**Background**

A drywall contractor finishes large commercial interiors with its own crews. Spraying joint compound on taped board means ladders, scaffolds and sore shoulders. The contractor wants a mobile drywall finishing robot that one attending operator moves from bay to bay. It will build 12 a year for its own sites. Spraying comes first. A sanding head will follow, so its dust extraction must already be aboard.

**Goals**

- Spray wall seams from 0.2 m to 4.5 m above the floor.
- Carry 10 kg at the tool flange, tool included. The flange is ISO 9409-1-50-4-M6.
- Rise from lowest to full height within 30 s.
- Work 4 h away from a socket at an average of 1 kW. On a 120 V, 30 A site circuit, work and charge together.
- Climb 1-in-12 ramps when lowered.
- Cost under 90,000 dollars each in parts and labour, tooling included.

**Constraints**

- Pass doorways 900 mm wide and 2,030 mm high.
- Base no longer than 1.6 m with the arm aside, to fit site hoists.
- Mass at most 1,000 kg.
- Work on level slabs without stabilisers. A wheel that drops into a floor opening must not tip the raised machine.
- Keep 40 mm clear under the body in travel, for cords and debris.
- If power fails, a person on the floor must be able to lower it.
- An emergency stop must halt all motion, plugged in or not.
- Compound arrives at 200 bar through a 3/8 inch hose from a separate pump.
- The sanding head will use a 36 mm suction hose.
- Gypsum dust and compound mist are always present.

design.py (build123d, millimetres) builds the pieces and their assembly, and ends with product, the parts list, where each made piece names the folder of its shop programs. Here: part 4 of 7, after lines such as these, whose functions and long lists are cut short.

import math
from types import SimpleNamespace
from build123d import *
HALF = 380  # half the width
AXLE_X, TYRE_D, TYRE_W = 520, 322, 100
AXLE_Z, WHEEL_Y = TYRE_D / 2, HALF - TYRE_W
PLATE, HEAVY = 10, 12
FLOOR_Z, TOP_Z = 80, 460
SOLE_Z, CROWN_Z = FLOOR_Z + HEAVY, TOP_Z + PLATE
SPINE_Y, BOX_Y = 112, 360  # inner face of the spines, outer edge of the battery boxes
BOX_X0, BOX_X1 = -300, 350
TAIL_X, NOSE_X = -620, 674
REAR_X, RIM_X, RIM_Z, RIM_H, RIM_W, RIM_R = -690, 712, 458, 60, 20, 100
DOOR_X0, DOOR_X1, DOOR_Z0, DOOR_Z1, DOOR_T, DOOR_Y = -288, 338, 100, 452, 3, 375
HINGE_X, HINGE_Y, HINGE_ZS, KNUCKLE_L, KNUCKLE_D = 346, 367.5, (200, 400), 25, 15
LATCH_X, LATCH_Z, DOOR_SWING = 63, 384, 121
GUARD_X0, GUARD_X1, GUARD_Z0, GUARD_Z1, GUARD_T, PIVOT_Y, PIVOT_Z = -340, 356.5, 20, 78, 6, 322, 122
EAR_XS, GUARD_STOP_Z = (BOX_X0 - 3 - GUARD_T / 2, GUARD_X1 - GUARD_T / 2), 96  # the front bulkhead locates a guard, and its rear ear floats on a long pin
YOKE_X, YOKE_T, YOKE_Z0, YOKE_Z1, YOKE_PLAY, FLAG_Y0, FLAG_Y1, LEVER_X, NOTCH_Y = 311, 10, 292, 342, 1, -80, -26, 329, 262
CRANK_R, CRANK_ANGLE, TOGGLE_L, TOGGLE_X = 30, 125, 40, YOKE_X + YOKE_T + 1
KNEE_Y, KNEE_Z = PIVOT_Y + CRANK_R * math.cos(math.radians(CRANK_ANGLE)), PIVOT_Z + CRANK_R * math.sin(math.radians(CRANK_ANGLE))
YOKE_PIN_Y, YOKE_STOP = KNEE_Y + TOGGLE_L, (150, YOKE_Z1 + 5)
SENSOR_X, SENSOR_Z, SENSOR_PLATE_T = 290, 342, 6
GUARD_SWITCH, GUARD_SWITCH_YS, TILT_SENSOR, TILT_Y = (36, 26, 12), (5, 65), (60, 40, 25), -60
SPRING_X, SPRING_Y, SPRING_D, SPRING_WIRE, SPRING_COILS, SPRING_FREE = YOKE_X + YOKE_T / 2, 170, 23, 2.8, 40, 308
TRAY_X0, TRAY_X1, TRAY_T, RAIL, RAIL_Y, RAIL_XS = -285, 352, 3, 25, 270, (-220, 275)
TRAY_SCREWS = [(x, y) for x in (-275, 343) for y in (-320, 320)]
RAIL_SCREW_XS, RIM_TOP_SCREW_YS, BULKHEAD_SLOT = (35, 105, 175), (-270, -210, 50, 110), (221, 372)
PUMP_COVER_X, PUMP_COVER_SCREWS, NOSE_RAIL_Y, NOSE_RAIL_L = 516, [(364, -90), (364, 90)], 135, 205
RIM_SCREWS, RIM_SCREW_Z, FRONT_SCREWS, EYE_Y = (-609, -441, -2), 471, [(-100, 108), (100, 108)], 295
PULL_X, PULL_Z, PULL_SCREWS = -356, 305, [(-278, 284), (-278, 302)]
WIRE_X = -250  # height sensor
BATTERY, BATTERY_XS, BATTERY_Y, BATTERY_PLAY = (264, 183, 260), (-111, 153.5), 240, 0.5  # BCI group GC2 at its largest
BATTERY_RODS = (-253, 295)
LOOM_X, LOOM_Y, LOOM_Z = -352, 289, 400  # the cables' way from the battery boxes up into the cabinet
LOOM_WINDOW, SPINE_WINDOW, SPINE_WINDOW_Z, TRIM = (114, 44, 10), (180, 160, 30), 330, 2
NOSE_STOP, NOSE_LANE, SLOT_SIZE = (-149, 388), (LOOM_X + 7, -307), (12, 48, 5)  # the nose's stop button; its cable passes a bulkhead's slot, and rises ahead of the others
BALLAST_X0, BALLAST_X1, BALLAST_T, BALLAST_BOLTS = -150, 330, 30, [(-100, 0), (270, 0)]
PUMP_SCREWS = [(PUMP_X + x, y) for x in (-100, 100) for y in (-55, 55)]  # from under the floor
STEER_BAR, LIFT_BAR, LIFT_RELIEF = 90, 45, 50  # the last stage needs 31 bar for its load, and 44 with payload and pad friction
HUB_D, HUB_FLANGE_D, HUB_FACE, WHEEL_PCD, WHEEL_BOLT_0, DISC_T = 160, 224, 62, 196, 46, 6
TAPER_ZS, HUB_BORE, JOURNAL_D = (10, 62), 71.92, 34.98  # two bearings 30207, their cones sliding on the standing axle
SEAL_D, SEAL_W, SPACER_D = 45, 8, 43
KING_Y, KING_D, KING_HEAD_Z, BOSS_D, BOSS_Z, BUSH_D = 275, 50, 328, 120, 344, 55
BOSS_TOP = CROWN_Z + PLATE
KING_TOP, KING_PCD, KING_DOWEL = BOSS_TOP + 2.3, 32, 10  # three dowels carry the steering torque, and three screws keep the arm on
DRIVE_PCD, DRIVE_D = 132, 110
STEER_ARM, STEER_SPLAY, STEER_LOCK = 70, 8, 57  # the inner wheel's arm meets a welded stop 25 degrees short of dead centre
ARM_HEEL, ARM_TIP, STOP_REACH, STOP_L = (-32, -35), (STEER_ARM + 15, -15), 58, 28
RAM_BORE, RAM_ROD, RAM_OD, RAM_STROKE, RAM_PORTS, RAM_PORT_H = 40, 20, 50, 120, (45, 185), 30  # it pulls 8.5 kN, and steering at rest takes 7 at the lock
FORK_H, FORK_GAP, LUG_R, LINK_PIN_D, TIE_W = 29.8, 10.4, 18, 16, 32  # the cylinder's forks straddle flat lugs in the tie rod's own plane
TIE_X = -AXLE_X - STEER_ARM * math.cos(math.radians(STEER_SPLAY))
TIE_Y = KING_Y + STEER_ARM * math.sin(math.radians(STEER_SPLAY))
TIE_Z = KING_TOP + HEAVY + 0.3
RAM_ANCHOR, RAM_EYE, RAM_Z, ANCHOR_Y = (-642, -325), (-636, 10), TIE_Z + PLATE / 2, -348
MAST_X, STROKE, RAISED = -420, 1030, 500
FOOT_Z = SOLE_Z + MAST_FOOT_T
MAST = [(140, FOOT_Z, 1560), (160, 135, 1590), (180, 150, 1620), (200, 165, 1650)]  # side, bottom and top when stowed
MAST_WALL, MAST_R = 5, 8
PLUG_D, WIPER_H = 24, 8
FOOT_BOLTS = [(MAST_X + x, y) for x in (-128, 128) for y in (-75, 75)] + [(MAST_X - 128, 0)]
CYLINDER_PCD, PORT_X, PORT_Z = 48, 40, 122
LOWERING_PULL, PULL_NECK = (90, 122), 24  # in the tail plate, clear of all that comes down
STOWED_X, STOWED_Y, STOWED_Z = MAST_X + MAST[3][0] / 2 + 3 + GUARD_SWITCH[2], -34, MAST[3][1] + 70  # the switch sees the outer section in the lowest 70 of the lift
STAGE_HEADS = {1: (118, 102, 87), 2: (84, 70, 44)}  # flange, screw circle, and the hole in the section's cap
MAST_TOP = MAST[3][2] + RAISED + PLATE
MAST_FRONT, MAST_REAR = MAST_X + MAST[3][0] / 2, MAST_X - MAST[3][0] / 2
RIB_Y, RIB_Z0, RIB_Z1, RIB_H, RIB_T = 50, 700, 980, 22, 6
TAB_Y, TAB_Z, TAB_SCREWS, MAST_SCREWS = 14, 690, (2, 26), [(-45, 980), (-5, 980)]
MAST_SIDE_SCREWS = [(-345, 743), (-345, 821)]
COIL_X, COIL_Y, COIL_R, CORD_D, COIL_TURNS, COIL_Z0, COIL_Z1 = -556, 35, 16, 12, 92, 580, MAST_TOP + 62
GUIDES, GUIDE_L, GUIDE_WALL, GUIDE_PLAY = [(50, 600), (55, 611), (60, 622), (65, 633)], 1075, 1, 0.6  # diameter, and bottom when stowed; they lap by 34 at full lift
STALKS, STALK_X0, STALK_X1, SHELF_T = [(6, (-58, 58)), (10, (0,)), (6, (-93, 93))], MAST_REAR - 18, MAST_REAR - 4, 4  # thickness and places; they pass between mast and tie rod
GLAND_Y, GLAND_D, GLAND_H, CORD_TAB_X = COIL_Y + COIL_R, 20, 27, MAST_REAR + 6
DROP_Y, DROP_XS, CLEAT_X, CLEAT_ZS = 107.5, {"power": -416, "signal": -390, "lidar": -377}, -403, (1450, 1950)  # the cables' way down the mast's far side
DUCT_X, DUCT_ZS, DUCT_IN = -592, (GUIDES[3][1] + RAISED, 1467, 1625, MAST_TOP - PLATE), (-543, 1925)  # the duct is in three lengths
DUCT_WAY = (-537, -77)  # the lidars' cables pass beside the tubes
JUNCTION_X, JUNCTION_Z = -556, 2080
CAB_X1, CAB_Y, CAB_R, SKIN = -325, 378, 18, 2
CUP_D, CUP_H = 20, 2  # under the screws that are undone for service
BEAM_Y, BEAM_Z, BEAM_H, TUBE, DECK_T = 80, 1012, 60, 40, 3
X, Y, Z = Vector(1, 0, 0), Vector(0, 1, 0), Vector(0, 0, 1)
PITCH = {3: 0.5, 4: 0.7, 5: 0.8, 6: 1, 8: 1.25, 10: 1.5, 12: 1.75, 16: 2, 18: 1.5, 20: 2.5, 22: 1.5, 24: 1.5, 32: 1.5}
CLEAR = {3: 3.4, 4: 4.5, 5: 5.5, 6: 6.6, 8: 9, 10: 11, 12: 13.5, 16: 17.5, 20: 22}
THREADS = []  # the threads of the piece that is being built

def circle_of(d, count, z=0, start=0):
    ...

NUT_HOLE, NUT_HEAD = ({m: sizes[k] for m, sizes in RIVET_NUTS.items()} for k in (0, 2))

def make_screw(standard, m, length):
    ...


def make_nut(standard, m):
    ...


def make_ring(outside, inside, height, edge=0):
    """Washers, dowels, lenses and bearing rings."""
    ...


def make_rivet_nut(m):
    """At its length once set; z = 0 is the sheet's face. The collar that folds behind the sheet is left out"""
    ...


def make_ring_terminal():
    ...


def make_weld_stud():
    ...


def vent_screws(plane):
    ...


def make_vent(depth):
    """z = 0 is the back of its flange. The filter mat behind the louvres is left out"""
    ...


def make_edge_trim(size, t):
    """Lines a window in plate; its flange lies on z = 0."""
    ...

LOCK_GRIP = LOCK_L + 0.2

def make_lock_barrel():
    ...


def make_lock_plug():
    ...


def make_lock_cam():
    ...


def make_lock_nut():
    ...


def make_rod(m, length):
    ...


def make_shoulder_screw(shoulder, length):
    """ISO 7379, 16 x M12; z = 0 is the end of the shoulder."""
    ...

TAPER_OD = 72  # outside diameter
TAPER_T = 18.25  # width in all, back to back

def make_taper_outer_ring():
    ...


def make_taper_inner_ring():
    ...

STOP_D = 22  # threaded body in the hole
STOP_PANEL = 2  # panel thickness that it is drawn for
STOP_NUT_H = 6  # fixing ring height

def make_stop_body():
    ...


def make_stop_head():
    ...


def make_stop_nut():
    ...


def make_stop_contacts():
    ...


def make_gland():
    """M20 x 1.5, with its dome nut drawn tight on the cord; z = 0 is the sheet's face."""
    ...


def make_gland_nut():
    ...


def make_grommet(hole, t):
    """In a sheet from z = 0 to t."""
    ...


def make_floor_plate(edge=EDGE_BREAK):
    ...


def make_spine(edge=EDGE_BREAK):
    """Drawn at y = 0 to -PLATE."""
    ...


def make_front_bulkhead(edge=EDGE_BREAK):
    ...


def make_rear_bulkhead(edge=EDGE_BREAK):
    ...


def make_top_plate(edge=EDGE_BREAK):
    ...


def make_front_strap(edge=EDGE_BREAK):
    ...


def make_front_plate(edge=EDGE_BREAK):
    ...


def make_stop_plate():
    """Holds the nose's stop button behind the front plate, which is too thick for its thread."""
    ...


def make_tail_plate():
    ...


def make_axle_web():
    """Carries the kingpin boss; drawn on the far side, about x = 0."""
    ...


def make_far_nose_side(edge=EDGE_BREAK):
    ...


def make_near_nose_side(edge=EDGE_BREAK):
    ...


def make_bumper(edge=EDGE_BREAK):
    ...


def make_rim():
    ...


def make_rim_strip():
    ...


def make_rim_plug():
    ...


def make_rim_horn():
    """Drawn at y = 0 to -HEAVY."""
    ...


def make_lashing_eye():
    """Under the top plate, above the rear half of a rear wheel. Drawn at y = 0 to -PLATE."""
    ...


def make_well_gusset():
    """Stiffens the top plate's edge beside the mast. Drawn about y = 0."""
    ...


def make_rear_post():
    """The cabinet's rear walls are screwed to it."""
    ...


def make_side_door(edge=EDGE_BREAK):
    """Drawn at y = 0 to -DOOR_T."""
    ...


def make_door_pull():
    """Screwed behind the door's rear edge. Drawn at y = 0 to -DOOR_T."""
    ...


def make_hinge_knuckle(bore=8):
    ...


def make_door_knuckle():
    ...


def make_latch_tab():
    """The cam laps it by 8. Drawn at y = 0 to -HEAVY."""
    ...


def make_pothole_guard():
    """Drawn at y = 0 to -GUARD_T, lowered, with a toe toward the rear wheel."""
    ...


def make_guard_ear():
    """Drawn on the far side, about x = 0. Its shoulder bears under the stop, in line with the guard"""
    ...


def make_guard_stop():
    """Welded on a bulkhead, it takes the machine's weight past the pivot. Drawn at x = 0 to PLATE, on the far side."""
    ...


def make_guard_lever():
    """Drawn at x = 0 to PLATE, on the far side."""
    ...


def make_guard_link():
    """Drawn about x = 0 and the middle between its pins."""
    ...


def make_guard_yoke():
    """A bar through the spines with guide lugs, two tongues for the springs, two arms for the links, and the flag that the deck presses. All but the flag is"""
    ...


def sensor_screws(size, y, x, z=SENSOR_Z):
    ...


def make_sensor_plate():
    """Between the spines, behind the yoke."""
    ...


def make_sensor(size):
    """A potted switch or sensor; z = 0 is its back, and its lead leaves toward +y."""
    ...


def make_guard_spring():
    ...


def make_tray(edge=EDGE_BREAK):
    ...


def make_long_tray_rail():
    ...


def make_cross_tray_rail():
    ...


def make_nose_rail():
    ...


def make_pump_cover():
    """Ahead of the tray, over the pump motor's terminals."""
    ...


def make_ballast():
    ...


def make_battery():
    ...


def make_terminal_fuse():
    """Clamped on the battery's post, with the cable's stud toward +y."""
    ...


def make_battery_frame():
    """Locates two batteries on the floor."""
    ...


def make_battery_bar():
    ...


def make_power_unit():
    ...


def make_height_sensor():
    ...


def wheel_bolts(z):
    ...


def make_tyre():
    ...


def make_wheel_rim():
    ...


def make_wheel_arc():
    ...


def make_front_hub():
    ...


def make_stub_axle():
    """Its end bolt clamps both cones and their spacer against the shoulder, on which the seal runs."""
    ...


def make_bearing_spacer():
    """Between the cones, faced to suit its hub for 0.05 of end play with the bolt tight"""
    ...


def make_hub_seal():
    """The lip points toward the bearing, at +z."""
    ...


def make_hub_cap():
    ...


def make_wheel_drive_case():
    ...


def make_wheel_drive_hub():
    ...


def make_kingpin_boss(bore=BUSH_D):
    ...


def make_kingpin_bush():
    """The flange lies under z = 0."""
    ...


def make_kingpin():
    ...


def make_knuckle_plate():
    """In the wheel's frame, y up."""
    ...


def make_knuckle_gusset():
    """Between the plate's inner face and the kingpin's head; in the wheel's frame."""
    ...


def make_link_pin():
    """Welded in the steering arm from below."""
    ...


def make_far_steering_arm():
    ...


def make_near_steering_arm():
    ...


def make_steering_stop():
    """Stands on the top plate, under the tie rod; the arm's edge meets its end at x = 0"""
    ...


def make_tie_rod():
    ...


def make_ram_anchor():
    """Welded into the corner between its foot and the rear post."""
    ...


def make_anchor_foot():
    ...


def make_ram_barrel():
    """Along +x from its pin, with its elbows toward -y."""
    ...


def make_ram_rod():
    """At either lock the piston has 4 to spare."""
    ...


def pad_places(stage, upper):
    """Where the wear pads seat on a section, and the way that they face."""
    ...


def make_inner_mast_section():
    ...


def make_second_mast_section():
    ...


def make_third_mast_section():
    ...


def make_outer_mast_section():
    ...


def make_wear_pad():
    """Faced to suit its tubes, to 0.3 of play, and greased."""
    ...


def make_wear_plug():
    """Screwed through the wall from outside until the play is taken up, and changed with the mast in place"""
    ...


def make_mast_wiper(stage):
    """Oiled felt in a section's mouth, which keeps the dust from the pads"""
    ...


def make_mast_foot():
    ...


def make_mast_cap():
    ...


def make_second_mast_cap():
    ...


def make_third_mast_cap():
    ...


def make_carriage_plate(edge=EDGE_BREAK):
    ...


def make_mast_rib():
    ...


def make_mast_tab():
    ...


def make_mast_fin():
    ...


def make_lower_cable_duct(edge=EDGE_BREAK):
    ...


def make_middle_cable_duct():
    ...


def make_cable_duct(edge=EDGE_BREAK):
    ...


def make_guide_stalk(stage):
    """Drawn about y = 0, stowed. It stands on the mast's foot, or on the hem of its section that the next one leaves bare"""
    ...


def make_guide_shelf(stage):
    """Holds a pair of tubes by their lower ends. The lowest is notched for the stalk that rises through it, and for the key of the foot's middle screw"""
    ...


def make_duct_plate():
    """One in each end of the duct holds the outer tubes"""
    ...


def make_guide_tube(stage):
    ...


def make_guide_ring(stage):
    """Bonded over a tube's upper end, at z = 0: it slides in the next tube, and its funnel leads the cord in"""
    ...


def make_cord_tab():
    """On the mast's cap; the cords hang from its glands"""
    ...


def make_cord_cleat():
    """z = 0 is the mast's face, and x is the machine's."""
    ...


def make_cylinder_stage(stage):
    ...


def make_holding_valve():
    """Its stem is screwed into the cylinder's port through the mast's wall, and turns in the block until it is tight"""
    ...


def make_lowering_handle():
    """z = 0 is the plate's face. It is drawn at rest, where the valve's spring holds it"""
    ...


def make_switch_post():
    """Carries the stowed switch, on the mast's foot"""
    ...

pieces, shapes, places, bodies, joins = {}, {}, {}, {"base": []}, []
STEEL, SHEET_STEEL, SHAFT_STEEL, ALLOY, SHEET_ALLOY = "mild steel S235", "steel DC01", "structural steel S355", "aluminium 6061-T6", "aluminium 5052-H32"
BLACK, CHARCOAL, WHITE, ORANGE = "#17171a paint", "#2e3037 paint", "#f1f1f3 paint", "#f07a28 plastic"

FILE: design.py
def built(name, make, *sizes):
    THREADS.clear()
    shapes[name], places[name] = make(*sizes), []
    return list(THREADS)


def made(name, material, finish, make, *sizes):
    threads = built(name, make, *sizes)
    pieces[name] = {"folder": name.lower().replace(" ", "_"), "material": material, "finish": finish, **({"threads": threads} if threads else {})}
    return name


def bought(name, what, material, finish, grams, make, *sizes):
    threads = built(name, make, *sizes)
    pieces[name] = {"bought": what, "material": material, "finish": finish, "grams": grams, **({"threads": threads} if threads else {})}
    return name


def standard(name, what, make, *sizes, **more):
    if name not in pieces:
        built(name, make, *sizes)
        pieces[name] = {"bought": what, **more}
    return name


def facing(point, way, x=None):
    return Plane(Vector(point), x_dir=x, z_dir=way).location


class Bench:
    """The steps that build one group. Places and ways are given in its frame."""

    def __init__(self, body, frame=Location()):
        self.body, self.frame, self.steps = body, frame, []

    def at(self, frame, body=None):
        other = Bench(body or self.body, frame)
        other.steps = self.steps
        return other

    def move(self, way, travel):
        turn = Plane(self.frame)
        world = lambda v: [round(c, 4) for c in turn.x_dir * v.X + turn.y_dir * v.Y + turn.z_dir * v.Z]
        if way is None:
            return {}
        if isinstance(way, str):
            return {"in_place": way}
        return {"path": [world(v) for v in way]} if isinstance(way, list) else {"from": world(way), "travel": travel}

    def copy(self, name, place=Location(), body=None):
        places[name].append(self.frame * place)
        bodies.setdefault(body or self.body, []).append(copy := f"{name}-{len(places[name])}")
        return copy

    def step(self, copies, way=None, travel=None):
        self.steps.append({"put": copies, **self.move(way, travel)})

    def put(self, name, way=None, place=Location(), body=None, travel=None, **joined):
        """One copy, or one at each of several places; joined names what holds it, as weld=[copies]."""
        copies = [self.copy(name, p, body) for p in (place if isinstance(place, list) else [place])]
        self.step(copies, way, travel)
        joins.extend([c, other, kind] for kind, others in joined.items() for c in copies for other in ([others] if isinstance(others, str) else others))
        return copies if isinstance(place, list) else copies[0]

    def unit(self, parts, way=None, place=Location(), travel=None):
        """The parts of one bought unit, as (name, body)."""
        copies = [self.copy(name, place, body) for name, body in parts]
        self.step(copies, way, travel)
        return copies

    def screws(self, kind, m, length, points, out, body=None, way=None, lock="thread lock"):
        label = {"ISO4762": "Cap screw", "ISO7380": "Button screw", "ISO10642": "Countersunk screw", "ISO4017": "Bolt", "TAPPING": "Tapping screw"}[kind]
        size = f"{m}x{length}" if kind == "TAPPING" else f"M{m}x{length}"
        locked = "" if kind == "TAPPING" or (kind, m) == ("ISO7380", 3) else f", {lock}"  # the joint caps' screws go in dry
        name = standard(f"{label} {size}{locked}", f"{kind} {size}", make_screw, kind, m, length, finish="blackened steel")
        return self.put(name, way or out, [facing(p, out) for p in points], body, length + 2)

    def nuts(self, kind, m, points, out, body=None, travel=30):
        return self.put(standard(f"Nut M{m}" + ", thread lock" * (m != 12), f"{kind} M{m}", make_nut, kind, m), out, [facing(p, out) for p in points], body, travel)

    def cupped_screws(self, points, out):
        if "Cup washer" not in pieces:
            bought("Cup washer", f"finishing washer for M4, {CUP_D} x {CUP_H}", "stainless steel 304", "stainless steel", 4, make_ring, CUP_D, CLEAR[4], CUP_H, 0.5)
        self.put("Cup washer", out, [facing(p, out) for p in points], travel=10)
        self.screws("ISO7380", 4, 16, [Vector(p) + out * CUP_H for p in points], out)

    def rivet_nuts(self, m, points, out, host):
        """Set in thin sheet or tube; the points lie on its face."""
        name = f"Rivet nut M{m}"
        if name not in pieces:
            bought(name, f"rivet nut M{m} with reduced head, as set in sheet of up to 3 mm", "steel", "zinc steel", round(m ** 3 / 75, 1), make_rivet_nut, m)
        self.put(name, out, [facing(p, out) for p in points], travel=14, crimp=host)

    def fixing_points(self, points, out, host):
        """Rivet nuts in a tube, each closed by its screw."""
        self.rivet_nuts(4, points, out, host)
        self.screws("ISO7380", 4, 8, [Vector(p) + out * NUT_HEAD[4] for p in points], out)

    def trim(self, size, t, point, out, x, host):
        name = f"Edge trim {size[0]}x{size[1]}"
        if name not in pieces:
            bought(name, f"self-adhesive edge trim for {t} mm plate", "rubber EPDM", "black rubber", (size[0] + size[1]) * t // 100, make_edge_trim, size, t)
        self.put(name, out, facing(point, out, x), travel=t + 2, glue=host)

    def grommet(self, hole, t, point, out, host):
        """The point lies on the sheet's far face."""
        name = f"Grommet {hole}"
        if name not in pieces:
            bought(name, f"cable grommet for a hole of {hole} in {t} mm sheet", "rubber EPDM", "black rubber", hole // 8, make_grommet, hole, t)
        self.put(name, out, facing(point, out), travel=10, press=host)

    def gland(self, point, out, t):
        """Grips a cord in sheet of thickness t."""
        if "Cord gland" not in pieces:
            what = f"strain-relief gland M20 x 1.5 with locknut, for a cord of {CORD_D}"
            bought("Cord gland", what, "PA6", "black plastic", 11, make_gland)
            bought("Cord gland nut", what, "PA6", "black plastic", 2, make_gland_nut)
        self.put("Cord gland", out, facing(point, out, Y), travel=12)
        self.put("Cord gland nut", -out, facing(Vector(point) - out * t, out, Y), travel=6.5)

    def earth(self, point, out, way, length):
        """A ring terminal under a screw of its own, on a spot that is masked from the coat."""
        if "Earth lug" not in pieces:
            bought("Earth lug", "ring terminal M5 for 2.5 mm2", "copper", "tin", 1.5, make_ring_terminal)
        self.put("Earth lug", out, facing(point, out, way), travel=10)
        self.screws("ISO7380", 5, length, [Vector(point) + out], out, way=[out * (length + 12)])

    def earth_stud(self, point, out, way, host):
        """Welded to sheet before it is coated, and masked."""
        if "Earth stud" not in pieces:
            bought("Earth stud", "weld stud M5 x 10, ISO 13918", "steel", "copper", 1.6, make_weld_stud)
        self.put("Earth stud", out, facing(point, out), travel=10, weld=host)
        self.put("Earth lug", out, facing(Vector(point) + out * 0.8, out, way), travel=12)
        self.nuts("ISO4032", 5, [Vector(point) + out * 1.8], out, travel=12)

    def vent(self, fan, plane, host):
        name, out = "Filter fan" if fan else "Outlet filter", plane.z_dir
        if name not in pieces:
            bought(name, name.lower() + " 24 V 3 W, 30 m3/h," * fan + " for a cut-out of 92 x 92, IP54", "ABS", "black plastic" if fan else "#e4e5e7 plastic", 260 if fan else 90, make_vent, 40 if fan else 12)
        self.rivet_nuts(4, vent_screws(plane), out, host)
        self.put(name, out, plane.offset(NUT_HEAD[4]).location, travel=45)
        self.screws("ISO7380", 4, 16, vent_screws(plane.offset(NUT_HEAD[4] + 5)), out, lock="nylon patch")  # DIN 267-28, fitted dry through the ABS

    def group(self, name, other, way=None, travel=None):
        self.steps.append({"group": name, "steps": other.steps})
        self.step(["@" + name], way, travel)


def fill_travel(steps):
    """Gives each straight move the length that takes it clear of what is already there."""
    boxes, groups, there = {}, {}, []

    def corners(copy):
        name, _, number = copy.rpartition("-")
        box = boxes.get(name) or boxes.setdefault(name, shapes[name].bounding_box(optimal=False))
        place = Plane(places[name][int(number) - 1])
        return [place.origin + place.x_dir * x + place.y_dir * y + place.z_dir * z for x in (box.min.X, box.max.X) for y in (box.min.Y, box.max.Y) for z in (box.min.Z, box.max.Z)]

    for step in steps:
        if "group" in step:
            groups["@" + step["group"]] = fill_travel(step["steps"])
            continue
        own = [tuple(p) for c in step["put"] for p in (groups[c] if c in groups else corners(c))]
        if "from" in step and step["travel"] is None:
            far = lambda points: [sum(a * b for a, b in zip(p, step["from"])) for p in points]
            step["travel"] = math.ceil(max(max(far(there)) - min(far(own)), 0)) + 5
        there += own
    return there


SIDES = {"near": -1, "far": 1}
RAM_WAY = (Vector(*RAM_EYE) - Vector(*RAM_ANCHOR)).normalized()
RAM_FRAME = facing((*RAM_ANCHOR, RAM_Z), Z, RAM_WAY)
YOKE_SCREWS = []  # the copies that stop the yoke


def wheel_frame(x, s):
    return facing((x, s * WHEEL_Y, AXLE_Z), Y * s, X * -s)


def on_side(x, s):
    """The place of a plate that is drawn on the far side, at x = 0 to PLATE."""
    return Pos(x + PLATE / 2, 0, 0) * Rot(0, 0, 90 - 90 * s) * Pos(-PLATE / 2, 0, 0)


def build_chassis(shop):
    floor = shop.put(made("Floor plate", STEEL, BLACK, make_floor_plate))
    made("Spine", STEEL, BLACK, make_spine)
    bulkheads = {made("Rear bulkhead", STEEL, BLACK, make_rear_bulkhead): BOX_X0, made("Front bulkhead", STEEL, BLACK, make_front_bulkhead): BOX_X1 - PLATE}
    made("Axle web", STEEL, BLACK, make_axle_web)
    made("Stub axle", SHAFT_STEEL, "bright steel", make_stub_axle)
    made("Kingpin boss", SHAFT_STEEL, BLACK, make_kingpin_boss)
    spines = {s: shop.put("Spine", Z, Pos(0, s * (SPINE_Y + PLATE / 2) + PLATE / 2, 0), weld=floor) for s in (-1, 1)}
    shop.put(made("Tail plate", STEEL, BLACK, make_tail_plate), -X, weld=[floor, *spines.values()])
    shop.put(made("Battery frame", STEEL, BLACK, make_battery_frame), Z, [Pos(0, s * BATTERY_Y, SOLE_Z) for s in (-1, 1)], weld=floor)
    shop.put(made("Sensor plate", STEEL, BLACK, make_sensor_plate), Z, weld=list(spines.values()))
    made("Guard stop", SHAFT_STEEL, BLACK, make_guard_stop)
    walls, noses = {}, {}
    for side, s in SIDES.items():
        walls[s] = [shop.put(name, Z, on_side(x, s), weld=[floor, spines[s]]) for name, x in bulkheads.items()]
        noses[s] = shop.put(made(f"{side.title()} nose side", STEEL, BLACK, make_far_nose_side if s > 0 else make_near_nose_side), Y * s, weld=[floor, walls[s][1]])
        for wall, x in zip(walls[s], (BOX_X0 - PLATE, BOX_X1)):
            shop.put("Guard stop", Y * s, on_side(x, s), weld=wall)
        shop.put("Stub axle", Y * s, wheel_frame(AXLE_X, s), weld=[spines[s], noses[s]])
    front = shop.put(made("Front plate", STEEL, BLACK, make_front_plate), X, weld=[floor, *spines.values(), *noses.values()])
    shop.put(made("Stop plate", STEEL, BLACK, make_stop_plate), Z, weld=front)
    top = shop.put(made("Top plate", STEEL, BLACK, make_top_plate), Z, weld=[*spines.values(), walls[-1][0], walls[1][0]])
    bosses = {}
    for s in (-1, 1):
        bosses[s] = shop.put("Kingpin boss", -Z, Pos(-AXLE_X, s * KING_Y, 0), weld=top)
        shop.put("Axle web", -X, Pos(-AXLE_X, 0, 0) * Rot(0, 0, 90 - 90 * s), weld=[top, spines[s], bosses[s]])
    strap = shop.put(made("Front strap", STEEL, BLACK, make_front_strap), Z, weld=[walls[-1][1], walls[1][1]])
    post = shop.put(made("Rear post", STEEL, BLACK, make_rear_post), Z, weld=top)
    shop.put(made("Well gusset", STEEL, BLACK, make_well_gusset), Z, [Pos(0, s * (SPINE_Y + PLATE - RIB_T / 2), 0) for s in (-1, 1)], weld=top)
    foot = shop.put(made("Anchor foot", SHAFT_STEEL, BLACK, make_anchor_foot), Z, weld=[top, post])
    anchor = shop.put(made("Ram anchor", SHAFT_STEEL, BLACK, make_ram_anchor), Z, weld=[foot, post])
    made("Steering stop", SHAFT_STEEL, BLACK, make_steering_stop)
    for s in (-1, 1):
        edge = Vector(ARM_TIP[0] - ARM_HEEL[0], s * (ARM_TIP[1] - ARM_HEEL[1]))
        touch = Vector(ARM_HEEL[0], s * ARM_HEEL[1]) + edge * ((STOP_REACH - ARM_HEEL[0]) / edge.X)
        shop.put("Steering stop", Z, Pos(-AXLE_X, s * KING_Y, 0) * Rot(0, 0, 180 - s * (STEER_SPLAY + STEER_LOCK)) * facing(touch, Z, edge.cross(Z) * s), weld=top)
    shop.put(made("Bumper", STEEL, CHARCOAL, make_bumper), X, weld=front)
    rim = shop.put(made("Rim", STEEL, BLACK, make_rim), X, weld=[top, strap, *spines.values()])
    shop.put(made("Rim horn", STEEL, BLACK, make_rim_horn), Z, [Pos(0, s * (HALF - RIM_W / 2) + HEAVY / 2, 0) for s in (-1, 1)], weld=rim)
    shop.put(made("Lashing eye", STEEL, BLACK, make_lashing_eye), -X, [Pos(0, s * EYE_Y + PLATE / 2, 0) for s in (-1, 1)], weld=top)
    made("Latch tab", STEEL, BLACK, make_latch_tab)
    made("Hinge knuckle", STEEL, BLACK, make_hinge_knuckle)
    for s in (-1, 1):
        shop.put("Latch tab", Y * s, Pos(0, s * (DOOR_Y + DOOR_T - LOCK_GRIP + HEAVY / 2) + HEAVY / 2, 0), weld=rim)
        shop.put("Hinge knuckle", Y * s, [Pos(HINGE_X, s * HINGE_Y, z - KNUCKLE_L) for z in HINGE_ZS], weld=walls[s][1])
    shop.put(bought("Rim strip", "self-adhesive bumper strip 14 x 2", "rubber", "#f07a28 rubber", 110, make_rim_strip), X, glue=rim)
    shop.put(bought("Rim plug", "tube plug 60 x 20", "HDPE", "black plastic", 8, make_rim_plug), -X, [Pos(REAR_X, s * (HALF - RIM_W / 2), RIM_Z + RIM_H / 2) for s in (-1, 1)], press=rim)
    bought("Kingpin bush", "flanged plain bush 50 x 55 x 40", "sintered bronze", "bronze", 130, make_kingpin_bush)
    for s in (-1, 1):
        shop.put("Kingpin bush", -Z, Pos(-AXLE_X, s * KING_Y, BOSS_Z), press=bosses[s])
        shop.put("Kingpin bush", Z, facing((-AXLE_X, s * KING_Y, BOSS_TOP), -Z), press=bosses[s])
        shop.trim(LOOM_WINDOW, PLATE, (LOOM_X, s * LOOM_Y, CROWN_Z), Z, Y, top)
        shop.trim(LOOM_WINDOW, PLATE, (BOX_X0 + PLATE, s * LOOM_Y, LOOM_Z), X, Y, walls[s][0])
        for x in BATTERY_XS:
            shop.trim(SPINE_WINDOW, PLATE, (x, s * (SPINE_Y + PLATE), SPINE_WINDOW_Z), Y * s, X, spines[s])
    shop.trim(SLOT_SIZE, PLATE, (BOX_X1, -BULKHEAD_SLOT[0], BULKHEAD_SLOT[1]), X, Y, walls[-1][1])
    bought("Steering bush", "wrapped composite bush 16 x 18 x 10, steel with bronze and PTFE, 250 MPa at rest", "steel", "tin", 4, make_ring, LINK_PIN_D + 2.06, LINK_PIN_D + 0.08, PLATE, 0.3)
    shop.put("Steering bush", Z, Pos(*RAM_ANCHOR, TIE_Z), travel=15, press=anchor)
    shop.put(made("Ballast", STEEL, BLACK, make_ballast), [Z * 5, X * -50, Z * 500])
    shop.screws("ISO4762", 10, 40, [(x, y, SOLE_Z + BALLAST_T) for x, y in BALLAST_BOLTS], Z)
    shop.screws("ISO7380", 8, 10, [(NOSE_X + PLATE, y, z) for y, z in FRONT_SCREWS], X)
    for s in (-1, 1):
        shop.fixing_points([(x, s * HALF, RIM_SCREW_Z) for x in RIM_SCREWS], Y * s, rim)
    shop.fixing_points([(RIM_X - RIM_W / 2, y, RIM_Z + RIM_H) for y in RIM_TOP_SCREW_YS], Z, rim)


def build_wheels(shop):
    drive, wheel, taper = "wheel drive 24 V 500 W, 80 N m: motor, planetary gearbox 60:1, spring brake, encoder", "solid rubber wheel 322 x 100, non-marking", "taper roller bearing 30207, 35 x 72 x 18.25"
    bought("Wheel drive case", drive, "steel", BLACK, 11000, make_wheel_drive_case)
    bought("Wheel drive hub", drive, "steel", BLACK, 8000, make_wheel_drive_hub)
    bought("Tyre", wheel, "rubber", "#a9abad rubber", 3100, make_tyre)
    bought("Wheel rim", wheel, "steel", BLACK, 5400, make_wheel_rim)
    bought("Wheel bearing cone", taper, "bearing steel 100Cr6 ring and rollers, pressed steel cage", "ground steel", 214, make_taper_inner_ring)
    bought("Wheel bearing cup", taper, "bearing steel 100Cr6", "ground steel", 106, make_taper_outer_ring)
    bought("Axle washer", "thrust washer 13 x 44 x 4", "steel", "zinc steel", 44, make_ring, 44, 13, 4)
    bought("Hub cap", "push-in grease cap 72", "rubber NBR", "black rubber", 30, make_hub_cap)
    bought("Hub seal", f"radial shaft seal {SEAL_D} x {TAPER_OD} x {SEAL_W}", "rubber NBR", "black rubber", 28, make_hub_seal)
    bought("Ram pin", "shoulder screw 16 x 30, M12, ISO 7379, its thread cut back to 8, with thread lock", "steel", "blackened steel", 90, make_shoulder_screw, 30, 8)
    standard("Dowel 10x24", "ISO2338 10x24", make_ring, KING_DOWEL, 0, 2 * HEAVY)
    made("Bearing spacer", SHAFT_STEEL, "bright steel", make_bearing_spacer)
    made("Link pin", SHAFT_STEEL, "zinc steel", make_link_pin)
    made("Kingpin", SHAFT_STEEL, "bright steel", make_kingpin)
    made("Knuckle plate", SHAFT_STEEL, BLACK, make_knuckle_plate)
    made("Knuckle gusset", SHAFT_STEEL, BLACK, make_knuckle_gusset)
    made("Front hub", SHAFT_STEEL, BLACK, make_front_hub)
    made("Wheel arc", "PA12", ORANGE, make_wheel_arc)
    top = HUB_FACE + DISC_T
    for side, s in SIDES.items():
        knuckle, rear, front, king = f"{side} knuckle", f"{side} rear wheel", f"{side} front wheel", Pos(-AXLE_X, s * KING_Y, 0)
        bench = Bench(knuckle, wheel_frame(-AXLE_X, s))
        plate = bench.put("Knuckle plate")
        pin = bench.at(king).put("Kingpin", Z, weld=plate)
        bench.put("Knuckle gusset", -Z, weld=[plate, pin])
        bench.unit([("Wheel drive case", knuckle), ("Wheel drive hub", rear)], Z)
        bench.screws("ISO4762", 8, 25, circle_of(DRIVE_PCD, 6, KING_Y + 1 - WHEEL_Y - HEAVY), -Z)
        shop.group(knuckle, bench, -Z)
        bench = Bench(knuckle, king * Pos(0, 0, KING_TOP) * Rot(0, 0, 180 - s * STEER_SPLAY))
        arm = bench.put(made(f"{side.title()} steering arm", SHAFT_STEEL, "zinc steel", make_far_steering_arm if s > 0 else make_near_steering_arm))
        bench.put("Link pin", Z, Pos(STEER_ARM, 0, 0), weld=arm)
        shop.group(f"{side} steering arm", bench, Z)
        shop.at(king).screws("ISO10642", 8, 25, circle_of(KING_PCD, 3, KING_TOP + HEAVY), Z, knuckle)
        shop.at(king).put("Dowel 10x24", Z, [Pos(p) for p in circle_of(KING_PCD, 3, KING_TOP - HEAVY, 60)], knuckle, 30, press=pin)  # reamed through arm and kingpin together
        axle, bench = shop.at(wheel_frame(AXLE_X, s)), Bench(front, wheel_frame(AXLE_X, s))
        hub = bench.put("Front hub")
        for way, place in ((-Z, facing((0, 0, TAPER_ZS[0] + TAPER_T), -Z)), (Z, Pos(0, 0, TAPER_ZS[1]))):
            _, cup = bench.unit([("Wheel bearing cone", "base"), ("Wheel bearing cup", front)], way, place)
            joins.append([cup, hub, "press"])
            if way == -Z:
                bench.put("Hub seal", -Z, press=hub)
                bench.put("Bearing spacer", Z, body="base")
        axle.group(f"{side} hub", bench, Z)
        axle.put("Axle washer", Z, Pos(0, 0, TAPER_ZS[1] + TAPER_T))
        axle.screws("ISO4017", 12, 25, [(0, 0, TAPER_ZS[1] + TAPER_T + 4)], Z)
        axle.put("Hub cap", Z, body=front, press=hub)
        for body, x in ((rear, -AXLE_X), (front, AXLE_X)):
            axle = shop.at(wheel_frame(x, s), body)
            rim, _ = axle.unit([("Wheel rim", body), ("Tyre", body)], Z)
            axle.screws("ISO4017", 12, 20, wheel_bolts(top), Z)
            if body == front:
                axle.put("Wheel arc", Z, glue=rim)
    ram = f"hydraulic cylinder {RAM_BORE}/{RAM_ROD} x {RAM_STROKE} with stroke encoder, clevis ends for {LINK_PIN_D} mm pins, 160 bar"
    bought("Steering cylinder barrel", ram, "steel", BLACK, 2200, make_ram_barrel)
    bought("Steering cylinder rod", ram, "steel", "chrome", 950, make_ram_rod)
    _, piston = shop.at(RAM_FRAME).unit([("Steering cylinder barrel", "steering barrel"), ("Steering cylinder rod", "steering rod")], [X * 38, Z * 800])
    bench = Bench("tie rod")
    rod = bench.put(made("Tie rod", SHAFT_STEEL, "zinc steel", make_tie_rod))
    bench.put("Steering bush", Z, [Pos(TIE_X, s * TIE_Y, TIE_Z) for s in (-1, 1)] + [Pos(*RAM_EYE, TIE_Z)], press=rod)
    shop.group("tie rod", bench, Z)
    shop.steps[-1]["aside"] = {piston: list(RAM_WAY * -38)}  # the rod is drawn in meanwhile
    for side, s in SIDES.items():
        shop.put(standard("Washer M8", "ISO7093 M8", make_ring, 24, 8.4, 2), Z, Pos(TIE_X, s * TIE_Y, TIE_Z + PLATE + 0.3), f"{side} knuckle", 10)
        shop.screws("ISO7380", 8, 12, [(TIE_X, s * TIE_Y, TIE_Z + PLATE + 2.3)], Z, f"{side} knuckle")
    for point, body in ((RAM_ANCHOR, "steering barrel"), (RAM_EYE, "steering rod")):
        shop.put("Ram pin", Z, Pos(*point, RAM_Z + FORK_H / 2 - 30), body, 45)
        shop.nuts("ISO4035", 12, [(*point, RAM_Z + FORK_H / 2 - 30)], -Z, body)

def build_mast(shop):
    cylinder = "telescopic hydraulic cylinder, three stages 58/44/30 x 1030, port M18 x 1.5, 160 bar"
    stages = ["base", "second mast", "third mast", "deck"]
    names = ["Lift cylinder barrel", "Lift cylinder first stage", "Lift cylinder second stage", "Lift cylinder rod"]
    for k, (name, grams) in enumerate(zip(names, (15000, 8200, 5600, 6300))):
        bought(name, cylinder, "steel", "chrome" if k else BLACK, grams, make_cylinder_stage, k)
    made("Wear pad", "acetal (POM)", "white plastic", make_wear_pad)
    bought("Wear plug", f"threaded wear pad M{PLUG_D} x 1.5, acetal filled with PTFE, self-locking, hexagon socket", "acetal (POM)", "black plastic", 6, make_wear_plug)
    sections = (("Inner", make_inner_mast_section), ("Second", make_second_mast_section), ("Third", make_third_mast_section), ("Outer", make_outer_mast_section))
    frames, shelves = [Pos(MAST_X, 0, RAISED * bool(k)) for k in range(4)], []
    for k, (name, make) in enumerate(sections):
        bench = Bench(stages[k], frames[k])
        tube, plain = bench.put(made(f"{name} mast section", SHAFT_STEEL, CHARCOAL, make)), bench.at(Location())
        if k == 0:
            foot = plain.put(made("Mast foot", SHAFT_STEEL, BLACK, make_mast_foot), -Z, weld=tube)
            plain.put(made("Switch post", STEEL, BLACK, make_switch_post), Z, weld=foot)
        if k < 3:
            rear, (t, ys) = bench.at(Pos(0, 0, RAISED * bool(k))), STALKS[k]
            stalks = rear.put(made(f"{name} guide stalk", SHAFT_STEEL, CHARCOAL, make_guide_stalk, k), -X, [Pos(0, y, 0) for y in ys], weld=tube if k else foot)
            shelves.append(rear.put(made(f"{name} guide shelf", STEEL, CHARCOAL, make_guide_shelf, k), -X, weld=stalks))
        if k in STAGE_HEADS:
            bench.put(made(f"{name} mast cap", STEEL, CHARCOAL, (make_second_mast_cap, make_third_mast_cap)[k - 1]), Z, weld=tube)
        if k == 3:
            cap = plain.put(made("Mast cap", STEEL, CHARCOAL, make_mast_cap), Z, weld=tube)
            plain.put(made("Cord tab", STEEL, CHARCOAL, make_cord_tab), Z, weld=cap)
            shelves.append(plain.put(made("Duct plate", STEEL, CHARCOAL, make_duct_plate), -X, [Pos(0, 0, z) for z in (DUCT_ZS[0], DUCT_ZS[3] - DECK_T)], weld=tube))
            plain.put(made("Carriage plate", STEEL, CHARCOAL, make_carriage_plate), X, weld=tube)
            plain.put(made("Mast rib", STEEL, CHARCOAL, make_mast_rib), X, weld=tube)
            for part, make_part in (("Mast tab", make_mast_tab), ("Mast fin", make_mast_fin)):
                plain.put(made(part, STEEL, CHARCOAL, make_part), X, weld=tube)
            for part, make_part in (("Lower cable duct", make_lower_cable_duct), ("Middle cable duct", make_middle_cable_duct)):
                plain.put(made(part, SHEET_STEEL, CHARCOAL, make_part), -X, weld=tube)
            duct, y = plain.put(made("Cable duct", SHEET_STEEL, CHARCOAL, make_cable_duct), -X, weld=tube), MAST[3][0] / 2 - MAST_R
            plain.rivet_nuts(4, [(JUNCTION_X, -y, JUNCTION_Z + s * 30) for s in (-1, 1)], -Y, duct)
            plain.screws("ISO7380", 5, 6, [(MAST_FRONT + RIB_T, v, TAB_Z) for v in TAB_SCREWS], X)
            plain.screws("ISO7380", 5, 5, [(MAST_FRONT, *p) for p in MAST_SCREWS], X)
            plain.screws("ISO7380", 5, 5, [(x, -MAST[3][0] / 2, z) for x, z in MAST_SIDE_SCREWS], -Y)
            plain.grommet(30, SKIN, (DUCT_IN[0], SKIN - y, DUCT_IN[1]), -Y, duct)
            plain.grommet(20, DECK_T, (*DUCT_WAY, DUCT_ZS[3] - DECK_T), Z, shelves[3][1])
        for n in (X, Y, -X, -Y):
            if upper := [facing(p, w) for p, w in pad_places(k, True) if w == n]:
                bench.put("Wear pad", n, upper, press=tube)
        if k == 0:
            plain.step([plain.copy(part, frame, body) for part, frame, body in zip(names, frames, stages)], Z)
            bench.screws("ISO4762", 8, 30, circle_of(CYLINDER_PCD, 4, SOLE_Z, 45), -Z)
        shop.group(f"{name.lower()} mast", bench, Z)
        if k == 0:
            for x, y in FOOT_BOLTS:  # the rear ones are lowered through the shelf
                shop.screws("ISO4762", 12, 30, [(x, y, FOOT_Z)], Z, way=[Z * 45, Y * (math.copysign(COIL_Y, y) - y), Z * 2200] if x < MAST_X else None)
            valve = "proportional solenoid poppet valve 24 V 16 W, normally closed, free flow inward, lowering held to 12 l/min, cable release, stem M18 x 1.5, 250 bar"
            shop.put(bought("Holding valve", valve, "steel", "zinc steel", 1400, make_holding_valve), [X * 50, Z * 450])
            handle = bought("Lowering handle", "emergency lowering pull: red T-handle, bush M12, with its sheathed cable", "steel", "red plastic", 160, make_lowering_handle)
            shop.put(handle, -X, facing((TAIL_X, *LOWERING_PULL), -X, Y), travel=PULL_NECK + 2)
            switch = bought("Stowed switch", "inductive safety switch 24 V, two channels, range 6 mm", "PBT-GF30", "yellow plastic", 45, make_sensor, GUARD_SWITCH)
            shop.put(switch, Z, facing((STOWED_X, STOWED_Y, STOWED_Z), -X, -Y))
            shop.screws("ISO7380", 4, 12, sensor_screws(GUARD_SWITCH, STOWED_Y, STOWED_X + SENSOR_PLATE_T, STOWED_Z), X)
        else:
            section, lower = shop.at(frames[k], stages[k]), pad_places(k, False)
            for n in (X, Y, -X, -Y):
                section.put("Wear plug", n, [facing(p, w) for p, w in lower if w == -n], travel=12)
            section.put(bought(f"{name} mast wiper", f"self-adhesive felt strip 5 x {WIPER_H}, oiled", "felt", "grey felt", 8, make_mast_wiper, k), "wound", glue=tube)
        if k in STAGE_HEADS:
            shop.at(frames[k], stages[k]).screws("ISO4762", 6, 16, circle_of(STAGE_HEADS[k][1], 4, MAST[k][2], 45), Z)
    shop.nuts("ISO4032", 20, [(MAST_X, 0, MAST_TOP)], Z, "deck")
    deck, face = shop.at(Location(), "deck"), MAST[3][0] / 2
    for s in (-1, 1):
        deck.gland((CORD_TAB_X + DECK_T, s * GLAND_Y, COIL_Z1), X, DECK_T)
    for k, (name, _) in enumerate(sections):  # the tubes go in once the wear plugs are set, and line each other up while their bond cures
        made(f"{name} guide tube", ALLOY, "aluminium", make_guide_tube, k)
        made(f"{name} guide ring", "PA12", "white plastic", make_guide_ring, k)
        for side, s in SIDES.items():
            bench = Bench(stages[k], Pos(COIL_X, s * COIL_Y, GUIDES[k][1] + RAISED * bool(k)))
            guide = bench.put(f"{name} guide tube", glue=shelves[k])
            bench.put(f"{name} guide ring", Z, Pos(0, 0, GUIDE_L), glue=guide)
            shop.group(f"{side} {name.lower()} guide", bench, Z)
    deck.put(bought("Cord cleat", "cable cleat for two cables of 12 and one of 5", "PA6", "black plastic", 14, make_cord_cleat), Y, [facing((CLEAT_X, face, z), Y, X) for z in CLEAT_ZS])
    deck.screws("ISO7380", 5, 20, [(CLEAT_X, face + 15, z) for z in CLEAT_ZS], Y)


def build_guards(shop):
    made("Pothole guard", SHAFT_STEEL, BLACK, make_pothole_guard)
    made("Guard ear", SHAFT_STEEL, BLACK, make_guard_ear)
    made("Guard lever", SHAFT_STEEL, BLACK, make_guard_lever)
    made("Guard link", SHAFT_STEEL, "zinc steel", make_guard_link)
    standard("Dowel 12x16", "ISO2338 12x16", make_ring, 12, 0, 16)
    standard("Dowel 12x24", "ISO2338 12x24", make_ring, 12, 0, 24)
    bought("Guard switch", "inductive safety switch 24 V, range 6 mm", "PBT-GF30", "yellow plastic", 45, make_sensor, GUARD_SWITCH)
    bought("Tilt sensor", "two-axis safety tilt switch 24 V, 1.5 and 2 degrees", "aluminium", "black plastic", 120, make_sensor, TILT_SENSOR)
    front = SENSOR_X + SENSOR_PLATE_T
    shop.put("Tilt sensor", Z, facing((SENSOR_X, TILT_Y, SENSOR_Z), -X, -Y))
    shop.screws("ISO7380", 4, 12, sensor_screws(TILT_SENSOR, TILT_Y, front), X)
    shop.put("Guard switch", Z, [facing((front, y, SENSOR_Z), X, Y) for y in GUARD_SWITCH_YS])
    shop.screws("ISO7380", 4, 12, [p for y in GUARD_SWITCH_YS for p in sensor_screws(GUARD_SWITCH, y, SENSOR_X)], -X)
    seats = [(SPRING_X, s * SPRING_Y, SOLE_Z) for s in (-1, 1)]
    shop.screws("ISO4762", 10, 12, seats, Z)  # their heads centre the springs
    shop.put(made("Guard spring", "spring steel", "bright steel", make_guard_spring), Z, [Pos(p) for p in seats])
    bench = Bench("guard yoke")
    yoke = bench.put(made("Guard yoke", SHAFT_STEEL, "zinc steel", make_guard_yoke))
    bench.put("Dowel 12x16", X, [facing((YOKE_X + 0.5, s * YOKE_PIN_Y, KNEE_Z), X) for s in (-1, 1)], press=yoke)
    for side, s in SIDES.items():
        bench.put("Guard link", X, Pos(TOGGLE_X + GUARD_T / 2, s * (KNEE_Y + TOGGLE_L / 2), KNEE_Z), f"{side} guard link")
    shop.group("guard yoke", bench, Z)
    YOKE_SCREWS.extend(shop.screws("ISO4762", 10, 40, [(BOX_X1, s * YOKE_STOP[0], YOKE_STOP[1]) for s in (-1, 1)], X, way=[X * 100, Z * 250]))
    for k, (side, s) in enumerate(SIDES.items(), 1):
        bench = Bench(f"{side} guard")
        guard = bench.put("Pothole guard", None, Pos(0, s * (HALF - GUARD_T / 2) + GUARD_T / 2, 0))
        bench.put("Guard ear", Y * -s, [Pos(x, 0, 0) * Rot(0, 0, 90 - 90 * s) for x in EAR_XS], weld=guard)
        lever = bench.put("Guard lever", Y * -s, on_side(LEVER_X, s), weld=guard)
        shop.group(f"{side} guard", bench, -Z)
        for name, end, x, out in (("Dowel 12x24", "Rear", BOX_X0 + PLATE - 0.5, -X), ("Dowel 12x16", "Front", BOX_X1 - PLATE + 0.5, X)):
            shop.put(name, out, facing((x, s * PIVOT_Y, PIVOT_Z), out), travel=26, press=f"{end} bulkhead-{k}")
        shop.put("Dowel 12x16", -X, facing((LEVER_X + PLATE - 0.5, s * KNEE_Y, KNEE_Z), -X), f"{side} guard", 30, press=lever)


def build_boxes(shop):
    """Hydraulics, batteries and their doors."""
    pump = f"hydraulic power unit 24 V 3 kW, 17 l/min, tank 7 l, with steering valve, and lift valve that at rest opens its hose to the tank; main relief {STEER_BAR} bar, lift relief {LIFT_RELIEF} bar"
    shop.put(bought("Hydraulic power unit", pump, "steel", CHARCOAL, 24000, make_power_unit), Z)
    shop.screws("ISO4762", 8, 25, [(x, y, FLOOR_Z) for x, y in PUMP_SCREWS], -Z)
    bought("Battery", "lead-acid battery GC2 6 V 220 Ah", "PP", "dark grey plastic", 30000, make_battery)
    made("Battery bar", STEEL, "zinc steel", make_battery_bar)
    made("Side door", STEEL, BLACK, make_side_door)
    made("Door pull", STEEL, "zinc steel", make_door_pull)
    made("Door knuckle", STEEL, BLACK, make_door_knuckle)
    bought("Hinge pin", "slotted spring pin 8 x 50, ISO 8752", "spring steel", "blackened steel", 12, make_ring, 8, 5, 2 * KNUCKLE_L, 0.5)  # without its slot
    bought("Door pad", "self-adhesive foam pad 25 x 1.8", "foam", "black foam", 0.2, make_ring, 25, 0, 1.8)
    for part, material, grams, make in (("barrel", "zinc", 12, make_lock_barrel), ("plug", "zinc", 10, make_lock_plug), ("cam", "steel", 7, make_lock_cam), ("nut", "steel", 2, make_lock_nut)):
        bought(f"Door lock {part}", "cam lock 16 x 16, cam 30, keyed alike", material, "black chrome", grams, make)
    standard("Battery rod", "ROD M8x290", make_rod, 8, 290)
    lid, face = SOLE_Z + BATTERY[2], DOOR_Y + DOOR_T
    for k, (side, s) in enumerate(SIDES.items()):
        cells = shop.put("Battery", Z, [Pos(x, s * BATTERY_Y, SOLE_Z) * Rot(0, 0, 90 + 90 * s) for x in BATTERY_XS])  # the far pair stands the other way round, for the series
        shop.put("Battery rod", Z, [Pos(x, s * BATTERY_Y, FLOOR_Z + 290) for x in BATTERY_RODS], travel=20)
        shop.put("Battery bar", Z, Pos(0, s * BATTERY_Y, lid))
        shop.nuts("ISO4032", 8, [(x, s * BATTERY_Y, lid + 6) for x in BATTERY_RODS], Z, travel=15)
        shop.put("Door pad", Y * s, facing((LATCH_X, s * (face - LOCK_GRIP + HEAVY), LATCH_Z + 48), Y * s), glue=f"Latch tab-{k + 1}")
        bench, lock = Bench(f"{side} door"), facing((LATCH_X, s * face, LATCH_Z), Y * s, Z)
        door = bench.put("Side door", None, Pos(0, s * (DOOR_Y + DOOR_T / 2) + DOOR_T / 2, 0))
        bench.put("Door knuckle", Y * -s, [Pos(HINGE_X, s * HINGE_Y, z) for z in HINGE_ZS], weld=door)
        bench.put("Door pull", Y * -s, Pos(0, s * (DOOR_Y - DOOR_T / 2) + DOOR_T / 2, 0))
        bench.screws("ISO7380", 5, 6, [(x, s * face, z) for x, z in PULL_SCREWS], Y * s)
        bench.unit([("Door lock barrel", None), ("Door lock plug", f"{side} lock")], Y * s, lock)
        bench.put("Door lock nut", Y * -s, lock * Pos(0, 0, -DOOR_T))
        shop.group(f"{side} door", bench, Y * s)
        shop.put("Door lock cam", Y * -s, lock, f"{side} lock", 20)
        for n, z in enumerate(HINGE_ZS, 1):
            shop.put("Hinge pin", [Z * -52, Y * (s * 60)], Pos(HINGE_X, s * HINGE_Y, z - KNUCKLE_L), press=f"Hinge knuckle-{2 * k + n}")
    fuse = bought("Terminal fuse", "battery terminal clamp with two fused studs, 250 A and 150 A, 58 V", "copper", "red plastic", 120, make_terminal_fuse)
    shop.put(fuse, Z, Pos(BATTERY_XS[0] - 95, BATTERY_Y - 60, lid), travel=25, clamp=cells[0])


def build_tray(shop):
    bench, z = Bench("base"), CROWN_Z + TRAY_T
    tray = bench.put(made("Tray", SHEET_ALLOY, "#8d9199 paint", make_tray))
    made("Long tray rail", "aluminium 6063-T6", "#8d9199 paint", make_long_tray_rail)
    made("Cross tray rail", "aluminium 6063-T6", "#8d9199 paint", make_cross_tray_rail)
    rails = bench.put("Long tray rail", Z, [facing((sum(RAIL_XS) / 2, s * RAIL_Y, z + RAIL / 2), X, Y) for s in (-1, 1)], weld=tray)
    bench.put("Cross tray rail", Z, [facing((x, 0, z + RAIL / 2), Y, X) for x in RAIL_XS], weld=tray)
    for s, rail in zip((-1, 1), rails):
        bench.fixing_points([(x, s * RAIL_Y, z + RAIL) for x in RAIL_SCREW_XS], Z, rail)
    bench.put(bought("Height sensor", "draw-wire encoder 3.5 m, absolute", "aluminium", "black plastic", 450, make_height_sensor), -Z, Pos(WIRE_X, 0, CROWN_Z))
    bench.screws("ISO7380", 5, 10, [(WIRE_X, s * 38, z) for s in (-1, 1)], Z)
    shop.group("tray", bench, Z)
    bench = Bench("base")
    cover = bench.put(made("Pump cover", SHEET_ALLOY, "#8d9199 paint", make_pump_cover))
    bench.put(made("Nose rail", "aluminium 6063-T6", "#8d9199 paint", make_nose_rail), Z, facing((TRAY_X1 + 3 + NOSE_RAIL_L / 2, NOSE_RAIL_Y, z + RAIL / 2), X, Y), weld=cover)
    shop.group("pump cover", bench, Z)
    shop.screws("ISO7380", 5, 10, [(x, y, z) for x, y in TRAY_SCREWS + PUMP_COVER_SCREWS], Z)


def stop_button(bench, point, out, t=STOP_PANEL, x=None):
    what, place = "emergency stop button 22 mm, 40 mm head, twist release, 2 NC", facing(point, out, x)
    if "Stop button body" not in pieces:
        for part, finish, grams, make in (("body", "yellow", 14, make_stop_body), ("head", "red", 14, make_stop_head), ("nut", "grey", 4, make_stop_nut), ("contacts", "grey", 28, make_stop_contacts)):
            bought(f"Stop button {part}", what, "pa6", f"{finish} plastic", grams, make)
        for part, z0, z1 in (("body", -13, -0.5), ("nut", -STOP_PANEL - STOP_NUT_H, -STOP_PANEL)):
            pieces[f"Stop button {part}"]["threads"] = [{"male": part == "body", "d": STOP_D, "pitch": PITCH[STOP_D], "from": [0, 0, z0], "to": [0, 0, z1]}]
    bench.unit([("Stop button body", None), ("Stop button head", None)], out, place, 35)
    bench.put("Stop button nut", -out, place * Pos(0, 0, STOP_PANEL - t), travel=20)
    bench.put("Stop button contacts", -out, place, travel=20)
